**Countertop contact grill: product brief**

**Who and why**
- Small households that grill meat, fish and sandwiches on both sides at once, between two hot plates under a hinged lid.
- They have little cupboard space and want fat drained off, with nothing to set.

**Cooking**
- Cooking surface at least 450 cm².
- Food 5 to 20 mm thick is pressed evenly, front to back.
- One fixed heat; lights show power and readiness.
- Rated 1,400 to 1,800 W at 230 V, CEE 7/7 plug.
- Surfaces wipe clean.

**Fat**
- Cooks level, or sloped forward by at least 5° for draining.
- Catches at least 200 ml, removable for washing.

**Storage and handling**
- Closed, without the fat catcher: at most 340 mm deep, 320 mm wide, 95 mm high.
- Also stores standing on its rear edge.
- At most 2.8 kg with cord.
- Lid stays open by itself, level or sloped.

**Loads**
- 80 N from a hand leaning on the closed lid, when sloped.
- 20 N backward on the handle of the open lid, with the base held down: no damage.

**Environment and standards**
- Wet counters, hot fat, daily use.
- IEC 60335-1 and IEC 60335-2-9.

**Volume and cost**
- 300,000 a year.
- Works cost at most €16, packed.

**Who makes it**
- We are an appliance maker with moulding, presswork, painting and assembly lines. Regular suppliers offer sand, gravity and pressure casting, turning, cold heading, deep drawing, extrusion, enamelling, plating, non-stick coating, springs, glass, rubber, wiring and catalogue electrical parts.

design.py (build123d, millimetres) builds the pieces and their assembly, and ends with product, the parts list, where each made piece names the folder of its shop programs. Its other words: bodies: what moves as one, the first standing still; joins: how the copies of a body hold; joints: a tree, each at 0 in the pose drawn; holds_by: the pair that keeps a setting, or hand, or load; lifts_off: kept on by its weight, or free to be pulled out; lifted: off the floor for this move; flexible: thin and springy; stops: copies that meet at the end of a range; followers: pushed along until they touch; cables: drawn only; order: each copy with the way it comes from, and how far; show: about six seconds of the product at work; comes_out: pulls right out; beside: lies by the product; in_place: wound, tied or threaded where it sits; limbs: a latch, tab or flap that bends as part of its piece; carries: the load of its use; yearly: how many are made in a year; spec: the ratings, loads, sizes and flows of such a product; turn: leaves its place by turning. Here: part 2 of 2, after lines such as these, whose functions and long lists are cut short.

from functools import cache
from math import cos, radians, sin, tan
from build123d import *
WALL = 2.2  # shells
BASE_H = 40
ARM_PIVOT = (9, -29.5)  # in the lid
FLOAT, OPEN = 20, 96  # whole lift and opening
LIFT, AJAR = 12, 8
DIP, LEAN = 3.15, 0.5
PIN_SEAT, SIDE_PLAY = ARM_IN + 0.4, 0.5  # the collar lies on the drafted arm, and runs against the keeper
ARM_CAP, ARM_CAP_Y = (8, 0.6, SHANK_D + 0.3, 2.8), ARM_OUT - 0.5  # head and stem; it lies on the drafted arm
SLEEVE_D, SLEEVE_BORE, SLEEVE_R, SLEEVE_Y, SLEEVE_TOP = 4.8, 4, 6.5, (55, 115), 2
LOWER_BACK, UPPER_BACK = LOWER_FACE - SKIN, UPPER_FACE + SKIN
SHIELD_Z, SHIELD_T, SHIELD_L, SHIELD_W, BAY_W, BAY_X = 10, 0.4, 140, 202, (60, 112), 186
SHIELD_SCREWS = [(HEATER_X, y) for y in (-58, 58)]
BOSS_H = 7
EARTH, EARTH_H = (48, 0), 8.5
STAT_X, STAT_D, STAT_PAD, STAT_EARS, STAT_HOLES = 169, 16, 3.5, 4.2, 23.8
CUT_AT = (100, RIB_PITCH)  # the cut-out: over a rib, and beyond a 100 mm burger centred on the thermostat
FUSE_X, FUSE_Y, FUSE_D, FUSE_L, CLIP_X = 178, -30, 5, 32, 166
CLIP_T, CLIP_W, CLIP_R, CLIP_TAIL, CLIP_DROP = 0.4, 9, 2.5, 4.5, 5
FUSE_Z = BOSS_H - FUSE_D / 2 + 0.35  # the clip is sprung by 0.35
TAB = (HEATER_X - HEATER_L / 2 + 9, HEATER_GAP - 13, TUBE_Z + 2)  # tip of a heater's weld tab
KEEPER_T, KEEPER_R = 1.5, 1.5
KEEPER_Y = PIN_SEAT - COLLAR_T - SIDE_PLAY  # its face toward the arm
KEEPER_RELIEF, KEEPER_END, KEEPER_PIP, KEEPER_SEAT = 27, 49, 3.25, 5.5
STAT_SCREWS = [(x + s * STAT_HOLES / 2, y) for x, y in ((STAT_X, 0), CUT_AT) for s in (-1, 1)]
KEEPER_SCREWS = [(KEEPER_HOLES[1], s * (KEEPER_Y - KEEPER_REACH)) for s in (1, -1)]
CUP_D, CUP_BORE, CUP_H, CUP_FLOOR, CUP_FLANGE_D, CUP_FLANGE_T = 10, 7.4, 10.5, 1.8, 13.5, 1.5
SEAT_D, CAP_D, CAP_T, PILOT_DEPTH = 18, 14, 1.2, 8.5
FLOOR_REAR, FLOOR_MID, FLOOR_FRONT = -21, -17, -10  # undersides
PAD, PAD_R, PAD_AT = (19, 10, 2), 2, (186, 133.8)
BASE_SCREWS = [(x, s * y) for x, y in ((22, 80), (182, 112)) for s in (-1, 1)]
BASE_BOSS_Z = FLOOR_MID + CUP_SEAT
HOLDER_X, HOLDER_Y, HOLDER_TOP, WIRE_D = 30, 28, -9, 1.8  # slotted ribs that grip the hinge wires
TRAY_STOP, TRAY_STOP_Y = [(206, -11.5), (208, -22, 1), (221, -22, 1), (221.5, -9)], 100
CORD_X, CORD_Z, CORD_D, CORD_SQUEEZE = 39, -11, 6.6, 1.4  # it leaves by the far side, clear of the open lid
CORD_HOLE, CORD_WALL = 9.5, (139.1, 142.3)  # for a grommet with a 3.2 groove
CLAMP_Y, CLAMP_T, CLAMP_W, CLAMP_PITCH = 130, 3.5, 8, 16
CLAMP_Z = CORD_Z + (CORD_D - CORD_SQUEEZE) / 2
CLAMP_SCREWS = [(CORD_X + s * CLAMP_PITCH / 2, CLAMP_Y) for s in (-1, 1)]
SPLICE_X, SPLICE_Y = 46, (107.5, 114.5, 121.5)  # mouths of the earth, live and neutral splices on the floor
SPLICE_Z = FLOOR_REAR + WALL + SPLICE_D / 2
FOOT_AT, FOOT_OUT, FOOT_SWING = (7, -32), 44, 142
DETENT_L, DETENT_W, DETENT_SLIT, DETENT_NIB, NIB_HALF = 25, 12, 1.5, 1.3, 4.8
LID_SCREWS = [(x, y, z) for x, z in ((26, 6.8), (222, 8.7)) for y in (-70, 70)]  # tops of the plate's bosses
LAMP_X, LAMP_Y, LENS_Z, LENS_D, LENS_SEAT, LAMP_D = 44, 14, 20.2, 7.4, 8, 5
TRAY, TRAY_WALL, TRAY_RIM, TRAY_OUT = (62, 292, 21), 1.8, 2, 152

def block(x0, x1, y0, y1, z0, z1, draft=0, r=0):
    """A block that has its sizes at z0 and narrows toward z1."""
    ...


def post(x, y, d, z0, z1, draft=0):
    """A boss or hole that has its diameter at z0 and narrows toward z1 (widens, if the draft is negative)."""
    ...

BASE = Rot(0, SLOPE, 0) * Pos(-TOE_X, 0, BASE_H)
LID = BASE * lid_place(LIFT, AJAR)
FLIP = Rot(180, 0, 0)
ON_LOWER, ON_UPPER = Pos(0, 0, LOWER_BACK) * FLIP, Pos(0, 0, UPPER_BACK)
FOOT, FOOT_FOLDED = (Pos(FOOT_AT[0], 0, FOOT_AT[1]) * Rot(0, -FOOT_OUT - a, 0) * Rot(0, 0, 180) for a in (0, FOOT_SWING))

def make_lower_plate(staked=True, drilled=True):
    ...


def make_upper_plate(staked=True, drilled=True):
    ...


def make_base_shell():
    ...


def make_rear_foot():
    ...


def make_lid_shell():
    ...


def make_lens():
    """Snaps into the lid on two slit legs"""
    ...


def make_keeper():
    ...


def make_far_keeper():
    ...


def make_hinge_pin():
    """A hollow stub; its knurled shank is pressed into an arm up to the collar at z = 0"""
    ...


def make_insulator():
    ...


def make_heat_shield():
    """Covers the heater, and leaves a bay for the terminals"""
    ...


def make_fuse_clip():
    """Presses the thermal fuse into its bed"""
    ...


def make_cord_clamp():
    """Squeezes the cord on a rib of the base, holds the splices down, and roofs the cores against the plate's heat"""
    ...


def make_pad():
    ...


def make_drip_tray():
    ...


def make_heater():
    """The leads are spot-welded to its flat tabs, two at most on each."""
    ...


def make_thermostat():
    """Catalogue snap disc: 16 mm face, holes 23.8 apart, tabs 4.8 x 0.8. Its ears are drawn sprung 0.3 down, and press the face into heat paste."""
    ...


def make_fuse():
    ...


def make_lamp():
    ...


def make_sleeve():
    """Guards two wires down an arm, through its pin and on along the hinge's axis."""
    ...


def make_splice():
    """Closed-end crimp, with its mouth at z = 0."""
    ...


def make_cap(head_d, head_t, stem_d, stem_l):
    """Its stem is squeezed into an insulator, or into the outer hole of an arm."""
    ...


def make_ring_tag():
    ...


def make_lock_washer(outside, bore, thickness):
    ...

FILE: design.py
def make_grommet():
    """Its 6.4 bore is stretched over the cord."""
    groove, lip = CORD_WALL[1] - CORD_WALL[0], 1.6
    with BuildPart() as grommet:
        add([post(0, 0, 14.3, 0, -lip), post(0, 0, CORD_HOLE, 0, groove), post(0, 0, 14.3, groove, groove + lip)])
        Cylinder(CORD_D / 2, 20, mode=Mode.SUBTRACT)
    return grommet.part


def make_plug():
    """CEE 7/7: pins 4.8 across, 19 apart."""
    with BuildPart() as plug:
        add([post(0, 0, 36.5, 0, 18), post(0, 0, 36.5, 0, -22, 24), post(0, 0, 12, -22, -42, 4)])
        add([post(x, 0, 4.8, 18, 37) for x in (-9.5, 9.5)])
        fillet(plug.edges().group_by(Axis.Z)[-1], 2)
    return plug.part

def make_screw(d, length, head_d, head_h, point=0):
    with BuildPart() as screw:
        add(post(0, 0, head_d, 0, head_h))
        fillet(screw.edges().sort_by(Axis.Z)[-1], head_h / 2)
        add([post(0, 0, d, 0, point - length), *([post(0, 0, d, point - length, -length, 26)] if point else [])])
        add([block(-a, a, -b, b, head_h, head_h / 3, 10) for a, b in ((d / 2, 0.5), (0.5, d / 2))], mode=Mode.SUBTRACT)
    return screw.part


LOWER, UPPER = BASE * ON_LOWER, LID * ON_UPPER
BACKS = (LOWER, UPPER)
LENSES = [LID * Pos(LAMP_X, y, LENS_Z) for y in (-LAMP_Y, LAMP_Y)]
CUPS = [BASE * Pos(x, y, BASE_BOSS_Z) * FLIP for x, y in BASE_SCREWS] + [LID * Pos(*spot) for spot in LID_SCREWS]
M3_WASHER, M4_WASHER = (6, 3.2, 0.4), (8, 4.3, 0.5)
TRAY_X = (BASE * Pos(TRAY_STOP[2][0] + 0.25, 0, -BASE_H + TRAY[2] + 3)).position.X + TRAY[0] / 2 + TRAY_OUT
HANK_X = -207.5
PLUG = Pos(HANK_X, 300, 18.25) * Rot(-90, 0, 0)

if __name__ == "__main__":
    m3x5, m3x6, m4x8 = make_screw(3, 5, 5.6, 2.4), make_screw(3, 6, 5.6, 2.4), make_screw(4, 8, 8, 3.1)
    tap9, tap13 = (make_screw(3.5, length, 6.6, 2.9, 2.8) for length in (9.5, 13))
    heater, tag, washer, lamp, sleeve = make_heater(), make_ring_tag(), make_lock_washer(*M4_WASHER), make_lamp(), make_sleeve()
    fuse, splice, cap = make_fuse(), make_splice(), make_cap(CAP_D, CAP_T, CUP_BORE + 0.6, 4)
    assembly = Compound(children=[
        BASE * make_base_shell(),  # Base shell
        BASE * make_lower_plate(),  # Lower plate
        LID * make_upper_plate(),  # Upper plate
        LID * make_lid_shell(),  # Lid shell
        BASE * FOOT * make_rear_foot(),  # Rear foot
        *[BASE * Pos(PAD_AT[0], s * PAD_AT[1], -BASE_H) * make_pad() for s in (-1, 1)],  # Pad
        BASE * Pos(0, -KEEPER_Y, 0) * make_keeper(),  # Keeper
        BASE * Pos(0, KEEPER_Y, 0) * make_far_keeper(),  # Far keeper
        *[LID * Pos(ARM_PIVOT[0], s * PIN_SEAT, ARM_PIVOT[1]) * Rot(-s * 90, 0, 0) * make_hinge_pin() for s in (-1, 1)],  # Hinge pin
        *[LID * Pos(ARM_PIVOT[0], s * ARM_CAP_Y, ARM_PIVOT[1]) * Rot(-s * 90, 0, 0) * make_cap(*ARM_CAP) for s in (-1, 1)],  # Arm cap
        *[place * make_insulator() for place in CUPS],  # Insulator
        *[place * Pos(0, 0, CUP_H) * cap for place in CUPS[4:]],  # Screw cap
        *[back * heater for back in BACKS],  # Heater
        *[back * Pos(0, 0, SHIELD_Z) * make_heat_shield() for back in BACKS],  # Heat shield
        UPPER * Pos(STAT_X, 0, STAT_PAD) * make_thermostat(),  # Thermostat
        UPPER * Pos(*CUT_AT, STAT_PAD) * make_thermostat(),  # Cutout
        *[back * Pos(FUSE_X, FUSE_Y, FUSE_Z) * fuse for back in BACKS],  # Thermal fuse
        *[back * Pos(CLIP_X, FUSE_Y, BOSS_H) * make_fuse_clip() for back in BACKS],  # Fuse clip

        *[back * Pos(*EARTH, EARTH_H) * washer for back in BACKS],  # Lock washer
        *[back * Pos(*EARTH, EARTH_H + M4_WASHER[2]) * tag for back in BACKS],  # Earth tag
        LENSES[0] * make_lens(),  # Red lens
        LENSES[1] * make_lens(),  # Green lens
        *[place * lamp for place in LENSES],  # Lamp
        *[LID * turn * sleeve for turn in (Pos(2 * ARM_PIVOT[0], 0) * Rot(0, 0, 180), Pos())],  # Wire sleeve
        BASE * Pos(CORD_X, CORD_WALL[0], CORD_Z) * Rot(-90, 0, 0) * make_grommet(),  # Grommet
        BASE * Pos(CORD_X, CLAMP_Y, CLAMP_Z) * make_cord_clamp(),  # Cord clamp
        *[BASE * Pos(SPLICE_X, y, SPLICE_Z) * Rot(0, -90, 0) * splice for y in SPLICE_Y],  # Crimp splice
        PLUG * make_plug(),  # Plug
        Pos(TRAY_X, 0, 0) * make_drip_tray(),  # Drip tray
        *[back * Pos(x, y, SHIELD_Z + SHIELD_T) * m3x6 for back in BACKS for x, y in SHIELD_SCREWS],  # Shield screw
        *[LOWER * Pos(x, y, KEEPER_SEAT + KEEPER_T) * make_lock_washer(*M3_WASHER) for x, y in KEEPER_SCREWS],  # Keeper washer
        *[LOWER * Pos(x, y, KEEPER_SEAT + KEEPER_T + M3_WASHER[2]) * m3x6 for x, y in KEEPER_SCREWS],  # Keeper screw
        *[UPPER * Pos(x, y, STAT_EARS + 0.5) * m3x5 for x, y in STAT_SCREWS],  # Thermostat screw

        *[back * Pos(CLIP_X, FUSE_Y, BOSS_H + CLIP_T) * m3x6 for back in BACKS],  # Clip screw
        *[back * Pos(*EARTH, EARTH_H + 1.1) * m4x8 for back in BACKS],  # Earth screw
        *[place * Pos(0, 0, CUP_FLOOR) * tap9 for place in CUPS[:4]],  # Base screw
        *[place * Pos(0, 0, CUP_FLOOR) * tap9 for place in CUPS[4:]],  # Lid screw
        *[BASE * Pos(x, y, CLAMP_Z + CLAMP_T) * tap13 for x, y in CLAMP_SCREWS],  # Clamp screw
    ])


# ---------------------------------------------------------------- wiring, motion and assembly

def at(place, *point):
    return [round(v, 3) for v in (place * Pos(*point)).position]


def way(place, *vector):
    return [round(v, 5) for v in (place * Pos(*vector)).position - place.position]


def base(*points):
    return [("base", at(BASE, *p)) for p in points]


def lid(*points):
    return [("lid", at(LID, *p)) for p in points]


def wire(colour, points, d=WIRE_D, sheath="PTFE"):
    """A smooth cable through points"""
    spots = [Vector(p) for _, p in points]
    ways = [(b - a).normalized() for a, b in zip([spots[0], *spots], [*spots[1:], spots[-1]])]
    return {"d": d, "finish": f"{colour} {sheath}", "through": [[body, p, list(w)] for (body, p), w in zip(points, ways)]}


def over_hinge(side, k):
    """From a holder in a slack bow to the hinge's axis, through the sleeve, and into the lid. k: which of the sleeve's two wires, -1 or 1."""
    (x, z), (end, y), dx, held = ARM_PIVOT, SLEEVE_Y, k * SLEEVE_BORE / 4, HOLDER_TOP - 4 + k * WIRE_D / 2
    bow = [(HOLDER_X + 6, HOLDER_Y, held), (HOLDER_X, HOLDER_Y, held), (HOLDER_X - 6, HOLDER_Y, held), (12 + dx, HOLDER_Y + 3 + dx, -10 + dx)]
    bend = [(y - SLEEVE_R * (1 - sin(radians(a))), z + SLEEVE_R * (1 - cos(radians(a)))) for a in (0, 45, 90)]
    sleeve = [(end, z), (end + 8, z), (y - SLEEVE_R - 4, z), *bend, (y, z + SLEEVE_R + 4), (y, SLEEVE_TOP - 4), (y, SLEEVE_TOP + 2)]
    run = [*[(x + dx, v, w) for v, w in sleeve], (14 + dx, 109, 9 - dx), (30 + dx, 94 + dx, 9), (41 + dx, 70, 9)]
    return base(*[(u, side * v, w) for u, v, w in bow]) + lid(*[(u, side * v, w) for u, v, w in run])


LOW_TAB = [(TAB[0] - 2, s * TAB[1], LOWER_BACK - TAB[2]) for s in (-1, 1)]
TOP_TAB = [(TAB[0] - 2, s * TAB[1], UPPER_BACK + TAB[2]) for s in (-1, 1)]
STAT_TAB = [(STAT_X, s * 15, UPPER_BACK + STAT_PAD + 10.2) for s in (-1, 1)]
CUT_TAB = [(CUT_AT[0], CUT_AT[1] + s * 15, UPPER_BACK + STAT_PAD + 10.2) for s in (-1, 1)]
LOW_FUSE = [(FUSE_X, -FUSE_Y + s * FUSE_L / 2, LOWER_BACK - FUSE_Z) for s in (1, -1)]
TOP_FUSE = [(FUSE_X, FUSE_Y + s * FUSE_L / 2, UPPER_BACK + FUSE_Z) for s in (-1, 1)]
RED, GREEN = ([(LAMP_X, y + s * 1.5, LENS_Z - 16) for s in (-1, 1)] for y in (-LAMP_Y, LAMP_Y))
LOW_TAG, TOP_TAG = (EARTH[0] - 13, 0, LOWER_BACK - EARTH_H - 2.2), (EARTH[0] - 13, 0, UPPER_BACK + EARTH_H + 2.2)
CORD_END = (CORD_X, CLAMP_Y - 6, CORD_Z)
GROUND, LIVE, NEUTRAL = ((SPLICE_X - 2, y, SPLICE_Z) for y in SPLICE_Y)
EARTH_BOW = [(CORD_X - 1.5, y, CORD_Z + 0.5) for y in (SPLICE_Y[1], SPLICE_Y[0] - 1)]  # the earth core is the last to go taut if the cord slips
HANK = [("base", [HANK_X + 21 * sin(k * radians(90)), 215 - 21 * cos(k * radians(90)), CORD_D / 2 + k * CORD_D / 4]) for k in range(1, 15)]


def core(colour, splice, bow=()):
    """A core of the cord ends under the clamp's roof, in its splice."""
    _, y, z = splice
    return wire(colour, base(CORD_END, *bow, (CORD_X + 5, y + 1, -10), (SPLICE_X + 5, y, -11), (SPLICE_X + 4, y, z + 1), splice), 2.4, "rubber")


def lead(splice, x):
    """A heat-proof lead from a splice, round the far keeper at x."""
    _, y, z = splice
    return base(splice, (SPLICE_X + 4, y - 1, z - 0.5), (x, y - 6, -13), (x, 92, -12))


CABLES = [
    # mains cord
    wire("black", [*base(CORD_END, (CORD_X, 136, CORD_Z), (CORD_X, 149, CORD_Z), (22, 166, -14), (-10, 170, -30)), ("base", [HANK_X - 8, 190, CORD_D / 2]),
                   *HANK, ("base", at(PLUG, 0, 0, -42))], CORD_D, "rubber"),
    core("brown", LIVE), core("yellow-green", GROUND, EARTH_BOW), core("blue", NEUTRAL),
    # live through the lower fuse, up the near arm, through the upper fuse, the thermostat and the cut-out to the upper heater, and down the same arm to the lower one
    wire("brown", [*lead(LIVE, 54), *base((58, 50, -12), (100, 30, -12), (150, 42, -11), (172, 49, -5), LOW_FUSE[0])]),
    wire("brown", [*base(LOW_FUSE[1], (172, 8, -6), (140, -10, -11), (84, -24, -12), (56, -28, -12)), *over_hinge(-1, 1),
                   *lid((62, -40, 12), (130, -38, 12), (160, -45, 9), (173, -49, 5), TOP_FUSE[0])]),
    wire("brown", lid(TOP_FUSE[1], (179, -10, 7), (175, -13, 12), STAT_TAB[0])),
    wire("white", lid(STAT_TAB[1], (155, 18, 14), (114, 28, 14), CUT_TAB[1])),
    wire("white", lid(CUT_TAB[0], (90, -5, 12), (83, -10.5, 7), TOP_TAB[0])),
    wire("white", [*base(LOW_TAB[0], (73, -11, -8), (62, -14, -12), (48, -28, -14)), *over_hinge(-1, -1), *lid((48, -34, 10), (60, -14, 12), (73, -11, 10), TOP_TAB[0])]),
    # the red lamp lies between fused live and neutral; the green one lies across the thermostat, and lights when that opens while the cut-out is closed
    wire("red", lid(STAT_TAB[0], (152, -17, 16.5), (70, -25, 16.5), (50, -26, 4), RED[0])),
    wire("red", lid(RED[0], (36, -12, 2), (36, 14, 2), GREEN[1])),
    wire("white", lid(STAT_TAB[1], (152, 20, 16.5), (70, 22, 16.5), (54, 12, 4), GREEN[0])),
    # neutral to both heaters and the red lamp
    wire("blue", [*lead(NEUTRAL, 58), *base((56, 46, -10), (62, 20, -11.5), (73, 13, -8), LOW_TAB[1])]),
    wire("blue", [*lead(NEUTRAL, 56), *base((52, 44, -12)), *over_hinge(1, 1), *lid((50, 34, 10), (62, 18, 12), (73, 12, 9), TOP_TAB[1])]),
    wire("blue", lid(TOP_TAB[1], (74, 6, 9), (62, 0, 9), (54, -10, 3), RED[1])),
    # earth to both plates
    wire("yellow-green", [*lead(GROUND, 52), *base((44, 62, -9), (38, 36, -5), (26, 14, -6), (26, 1, -8), LOW_TAG)]),
    wire("yellow-green", [*base(LOW_TAG, (30, 5, -10), (40, 16, -13), (42, 25, -14)), *over_hinge(1, -1), *lid((28, 34, 8), (27, 4, 9), TOP_TAG)]),
]


def copies(name, *numbers):
    return [f"{name}-{n}" for n in numbers]


def put(names, place, vector, travel=30):
    return {"put": names, "from": way(place, *vector), "travel": travel}


def back_steps(n):
    """What both plates carry on their backs."""
    names = [copies(name, n) for name in ("Heater", "Lock washer", "Earth tag", "Earth screw", "Thermal fuse", "Fuse clip", "Clip screw", "Heat shield")]
    return [put(step, BACKS[n - 1], UP) for step in [*names, copies("Shield screw", 2 * n - 1, 2 * n)]]


UP, DOWN = (0, 0, 1), (0, 0, -1)
SHELL = {"material": "PBT-GF30 V0", "finish": "gloss black plastic"}
PLATE = {"material": "aluminium A380", "finish": "#2e2e30 paint", "set": True}

product = {
    "name": "Contact grill",
    "yearly": 300000,
    "pieces": {
        "Base shell": {"folder": "base_shell", **SHELL},
        "Lid shell": {"folder": "lid_shell", **SHELL},
        "Rear foot": {"folder": "rear_foot", **SHELL},
        "Lower plate": {"folder": "lower_plate", **PLATE},
        "Upper plate": {"folder": "upper_plate", **PLATE},
        "Keeper": {"folder": "keeper", "material": "stainless steel 304", "finish": "stainless steel"},
        "Far keeper": {"folder": "far_keeper", "material": "stainless steel 304", "finish": "stainless steel"},
        "Hinge pin": {"folder": "hinge_pin", "material": "brass C260", "finish": "nickel"},
        "Insulator": {"folder": "insulator", "material": "PPS-GF40", "finish": "black plastic"},
        "Heat shield": {"folder": "heat_shield", "material": "galvanised steel DX51D", "finish": "zinc steel"},
        "Fuse clip": {"folder": "fuse_clip", "material": "stainless spring steel 301", "finish": "stainless steel", "flexible": True},
        "Red lens": {"folder": "lens", "material": "PC V0", "finish": "#d02018 plastic"},
        "Green lens": {"folder": "lens", "material": "PC V0", "finish": "#20a040 plastic"},
        "Cord clamp": {"folder": "cord_clamp", "material": "PPS-GF40", "finish": "black plastic"},
        "Pad": {"folder": "pad", "material": "rubber EPDM", "finish": "black rubber"},
        "Drip tray": {"folder": "drip_tray", "material": "PP", "finish": "black plastic"},
        "Heater": {"bought": "tubular heater 230 V 815 W, 6.6 mm sheath, with weld tabs", "material": "stainless steel 304", "finish": "stainless steel", "grams": 75},
        "Thermostat": {"bought": "snap-disc thermostat 175 C 250 V 10 A", "material": "ceramic", "finish": "white plastic", "grams": 6},
        "Cutout": {"bought": "snap-disc cut-out 200 C 250 V 10 A, self-resetting", "material": "ceramic", "finish": "white plastic", "grams": 6},
        "Thermal fuse": {"bought": "thermal fuse 240 C 250 V 10 A, sleeved", "material": "glass fibre", "finish": "white plastic", "grams": 2},
        "Lamp": {"bought": "neon lamp 230 V 0.2 W with resistor, in a silicone sleeve", "material": "silicone", "finish": "clear", "grams": 1},
        "Earth tag": {"bought": "ring terminal M4", "material": "brass C260", "finish": "tin"},
        "Lock washer": {"bought": "toothed lock washer DIN 6797 M4", "material": "spring steel", "finish": "zinc steel", "grams": 0.2},
        "Keeper washer": {"bought": "toothed lock washer DIN 6797 M3", "material": "spring steel", "finish": "zinc steel", "grams": 0.06},
        "Wire sleeve": {"bought": "silicone glass-fibre sleeving 4 x 0.4", "material": "silicone", "finish": "black rubber"},
        "Crimp splice": {"bought": "closed-end crimp splice terminal 2.5 mm2, insulated", "material": "copper", "finish": "white plastic", "grams": 0.8},
        "Screw cap": {"bought": "screw cover plug 14 mm for a 7.7 hole", "material": "silicone", "finish": "black rubber"},
        "Arm cap": {"bought": "blanking plug 8 mm for a 6.4 hole", "material": "silicone", "finish": "black rubber"},
        "Grommet": {"bought": "grommet 6.4 bore for a 9.5 hole in a 3.2 panel", "material": "silicone", "finish": "black rubber", "grams": 1},
        "Plug": {"bought": "mains plug CEE 7/7 16 A on 3 x 0.75 rubber cord H05BB-F, 90 C", "material": "PVC", "finish": "black plastic", "grams": 45},
        "Shield screw": {"bought": "ISO7045 M3x6"},
        "Keeper screw": {"bought": "ISO7045 M3x6"},
        "Thermostat screw": {"bought": "ISO7045 M3x5"},
        "Clip screw": {"bought": "ISO7045 M3x6"},
        "Earth screw": {"bought": "ISO7045 M4x8"},
        "Base screw": {"bought": "TAPPING 3.5x9.5"},
        "Lid screw": {"bought": "TAPPING 3.5x9.5"},
        "Clamp screw": {"bought": "TAPPING 3.5x13"},
    },
    "bodies": {
        "base": ["Base shell-1"],
        "lid": ["Upper plate-1", "Lid shell-1", "Heater-2", "Heat shield-2", "Lock washer-2", "Earth tag-2", "Earth screw-2", "Red lens-1", "Green lens-1",
                "Thermostat-1", "Cutout-1", *copies("Thermostat screw", 1, 2, 3, 4), *copies("Lamp", 1, 2), *copies("Wire sleeve", 1, 2), *copies("Hinge pin", 1, 2),
                "Thermal fuse-2", "Fuse clip-2", "Clip screw-2", *copies("Shield screw", 3, 4),
                *copies("Insulator", 5, 6, 7, 8), *copies("Lid screw", 1, 2, 3, 4), *copies("Screw cap", 1, 2, 3, 4), *copies("Arm cap", 1, 2)],
        "foot": ["Rear foot-1"],
        "tray": ["Drip tray-1"],
    },
    "joins": [
        ["Lower plate-1", "Heater-1", "stake"], ["Upper plate-1", "Heater-2", "stake"],
        *[[pin, "Upper plate-1", "press"] for pin in copies("Hinge pin", 1, 2)],
        *[[cap, "Upper plate-1", "press"] for cap in copies("Arm cap", 1, 2)],
        *[[f"Screw cap-{n}", f"Insulator-{n + 4}", "press"] for n in (1, 2, 3, 4)],
        *[[pad, "Base shell-1", "glue"] for pad in copies("Pad", 1, 2)],
        ["Red lens-1", "Lid shell-1", "snap"], ["Green lens-1", "Lid shell-1", "snap"],
        ["Lamp-1", "Red lens-1", "press"], ["Lamp-2", "Green lens-1", "press"],
        ["Rear foot-1", "Base shell-1", "snap"],
    ],
    "joints": [
        {"name": "lid", "type": "turn-slide", "on": "base", "moves": "lid", "at": at(LID, ARM_PIVOT[0], 0, ARM_PIVOT[1]), "axis": way(BASE, *UP), "about": [0, -1, 0],
         "range": {"slide": [-LIFT, FLOAT - LIFT], "turn": [-DIP - AJAR, OPEN + LEAN - AJAR]}, "holds_by": "posed"},
        {"name": "foot", "type": "hinge", "on": "base", "moves": "foot", "at": at(BASE * FOOT, 0, 0, 0), "axis": [0, -1, 0], "range": [0, FOOT_SWING],
         "lifted": True, "holds_by": ["Base shell-1", "Rear foot-1"]},
        # the tray slides on the counter; over the last 14 its tabs run between the stops
        {"name": "tray", "type": "slide", "on": "base", "moves": "tray", "at": [TRAY_X, 0, 0], "axis": [-1, 0, 0], "range": [0, TRAY_OUT], "lifts_off": True, "comes_out": True},
    ],
    "limbs": [{"name": "detent", "of": "Base shell-1", "at": at(BASE, FOOT_AT[0] + DETENT_L, 0, FLOOR_REAR + WALL / 2), "axis": [0, 1, 0], "range": [0, 4],
               "box": [[FOOT_AT[0] - NIB_HALF - 1, -DETENT_W / 2 - 0.5, FLOOR_REAR - 3], [FOOT_AT[0] + DETENT_L - 0.3, DETENT_W / 2 + 0.5, FLOOR_REAR + 3]]}],
    "followers": [{"joint": "detent", "between": ["detent", "Rear foot-1"], "toward": -1}],
    "stops": [
        {"joint": "lid.slide", "at": -LIFT, "between": ["Hinge pin-1", "Keeper-1"]},
        {"joint": "lid.slide", "at": FLOAT - LIFT, "between": ["Hinge pin-1", "Keeper-1"]},
        {"joint": "lid.turn", "at": -DIP - AJAR, "between": ["Upper plate-1", "Lower plate-1"]},
        {"joint": "lid.turn", "at": OPEN + LEAN - AJAR, "between": ["Lid shell-1", "Base shell-1"]},
        {"joint": "foot", "at": 0, "between": ["Rear foot-1", "Base shell-1"]},
        {"joint": "foot", "at": FOOT_SWING, "between": ["Rear foot-1", "Base shell-1"]},
        {"joint": "tray", "at": TRAY_OUT, "between": ["Drip tray-1", "Base shell-1"]},
    ],
    "cables": CABLES,
    "beside": ["Drip tray-1"],
    "order": [
        {"put": ["Lower plate-1"]},
        *back_steps(1),
        {"group": "cover", "steps": [{"put": ["Lid shell-1"]}, put(["Red lens-1", "Green lens-1"], LID, UP), put(copies("Lamp", 1, 2), LID, DOWN)]},
        {"group": "top", "steps": [
            {"put": ["Upper plate-1"]}, put(["Hinge pin-1"], LID, (0, 1, 0), 15), put(["Hinge pin-2"], LID, (0, -1, 0), 15),
            put(["Keeper-1"], LID, (0, 1, 0), 15), put(["Far keeper-1"], LID, (0, -1, 0), 15),
            *back_steps(2), put(["Thermostat-1", "Cutout-1"], LID, UP), put(copies("Thermostat screw", 1, 2, 3, 4), LID, UP),
            {"put": copies("Wire sleeve", 1, 2), "in_place": "threaded"},
            put(["Arm cap-1"], LID, (0, -1, 0), 15), put(["Arm cap-2"], LID, (0, 1, 0), 15), put(["@cover"], LID, UP, 50),
            *[put(step, LID, UP) for step in (copies("Insulator", 5, 6, 7, 8), copies("Lid screw", 1, 2, 3, 4), copies("Screw cap", 1, 2, 3, 4))]]},
        # the wired lid, with the keepers on its pins, slides into the notches from behind and is raised onto the pips
        {"put": ["@top"], "path": [way(BASE, 0, 0, -3), way(BASE, -55, 0, 0), way(BASE, 0, 0, 60)]},
        put(copies("Keeper washer", 1, 2), LOWER, UP), put(copies("Keeper screw", 1, 2), LOWER, UP),
        {"group": "bottom", "steps": [{"put": ["Base shell-1"]}, put(["Grommet-1"], BASE, (0, 1, 0)), put(copies("Crimp splice", 1, 2, 3), BASE, UP),
                                      put(["Cord clamp-1"], BASE, UP), put(copies("Clamp screw", 1, 2), BASE, UP),
                                      put(["Rear foot-1"], BASE, DOWN), put(copies("Pad", 1, 2), BASE, DOWN)]},
        put(["@bottom"], BASE, DOWN, 50),
        put(copies("Insulator", 1, 2, 3, 4), BASE, DOWN), put(copies("Base screw", 1, 2, 3, 4), BASE, DOWN),
        {"put": ["Plug-1"], "from": UP, "travel": 60},  # it comes on its cord, which goes in before the clamp; each half is wired before its shell
        {"put": ["Drip tray-1"], "from": UP, "travel": 30},
    ],
    "show": [
        {"move": {"lid.slide": -LIFT, "foot": FOOT_SWING}, "seconds": 0.7},
        {"move": {"foot": 0}, "seconds": 0.7},
        {"move": {"lid.turn": OPEN - AJAR, "tray": TRAY_OUT}, "seconds": 1.4},
        {"move": {"lid.turn": -AJAR}, "seconds": 1.2},
        {"move": {"lid.slide": FLOAT - LIFT}, "seconds": 0.6},
        {"move": {"lid.slide": -LIFT}, "seconds": 0.6},
        {"light": True, "seconds": 1},
    ],
    "carries": [{"on": ["Lower plate-1"], "newtons": 100}],
    "spec": {"volts": 230, "watts": 1630, "grams": 2365, "hot": {"Heater-1": 290, "Heater-2": 290}},
}
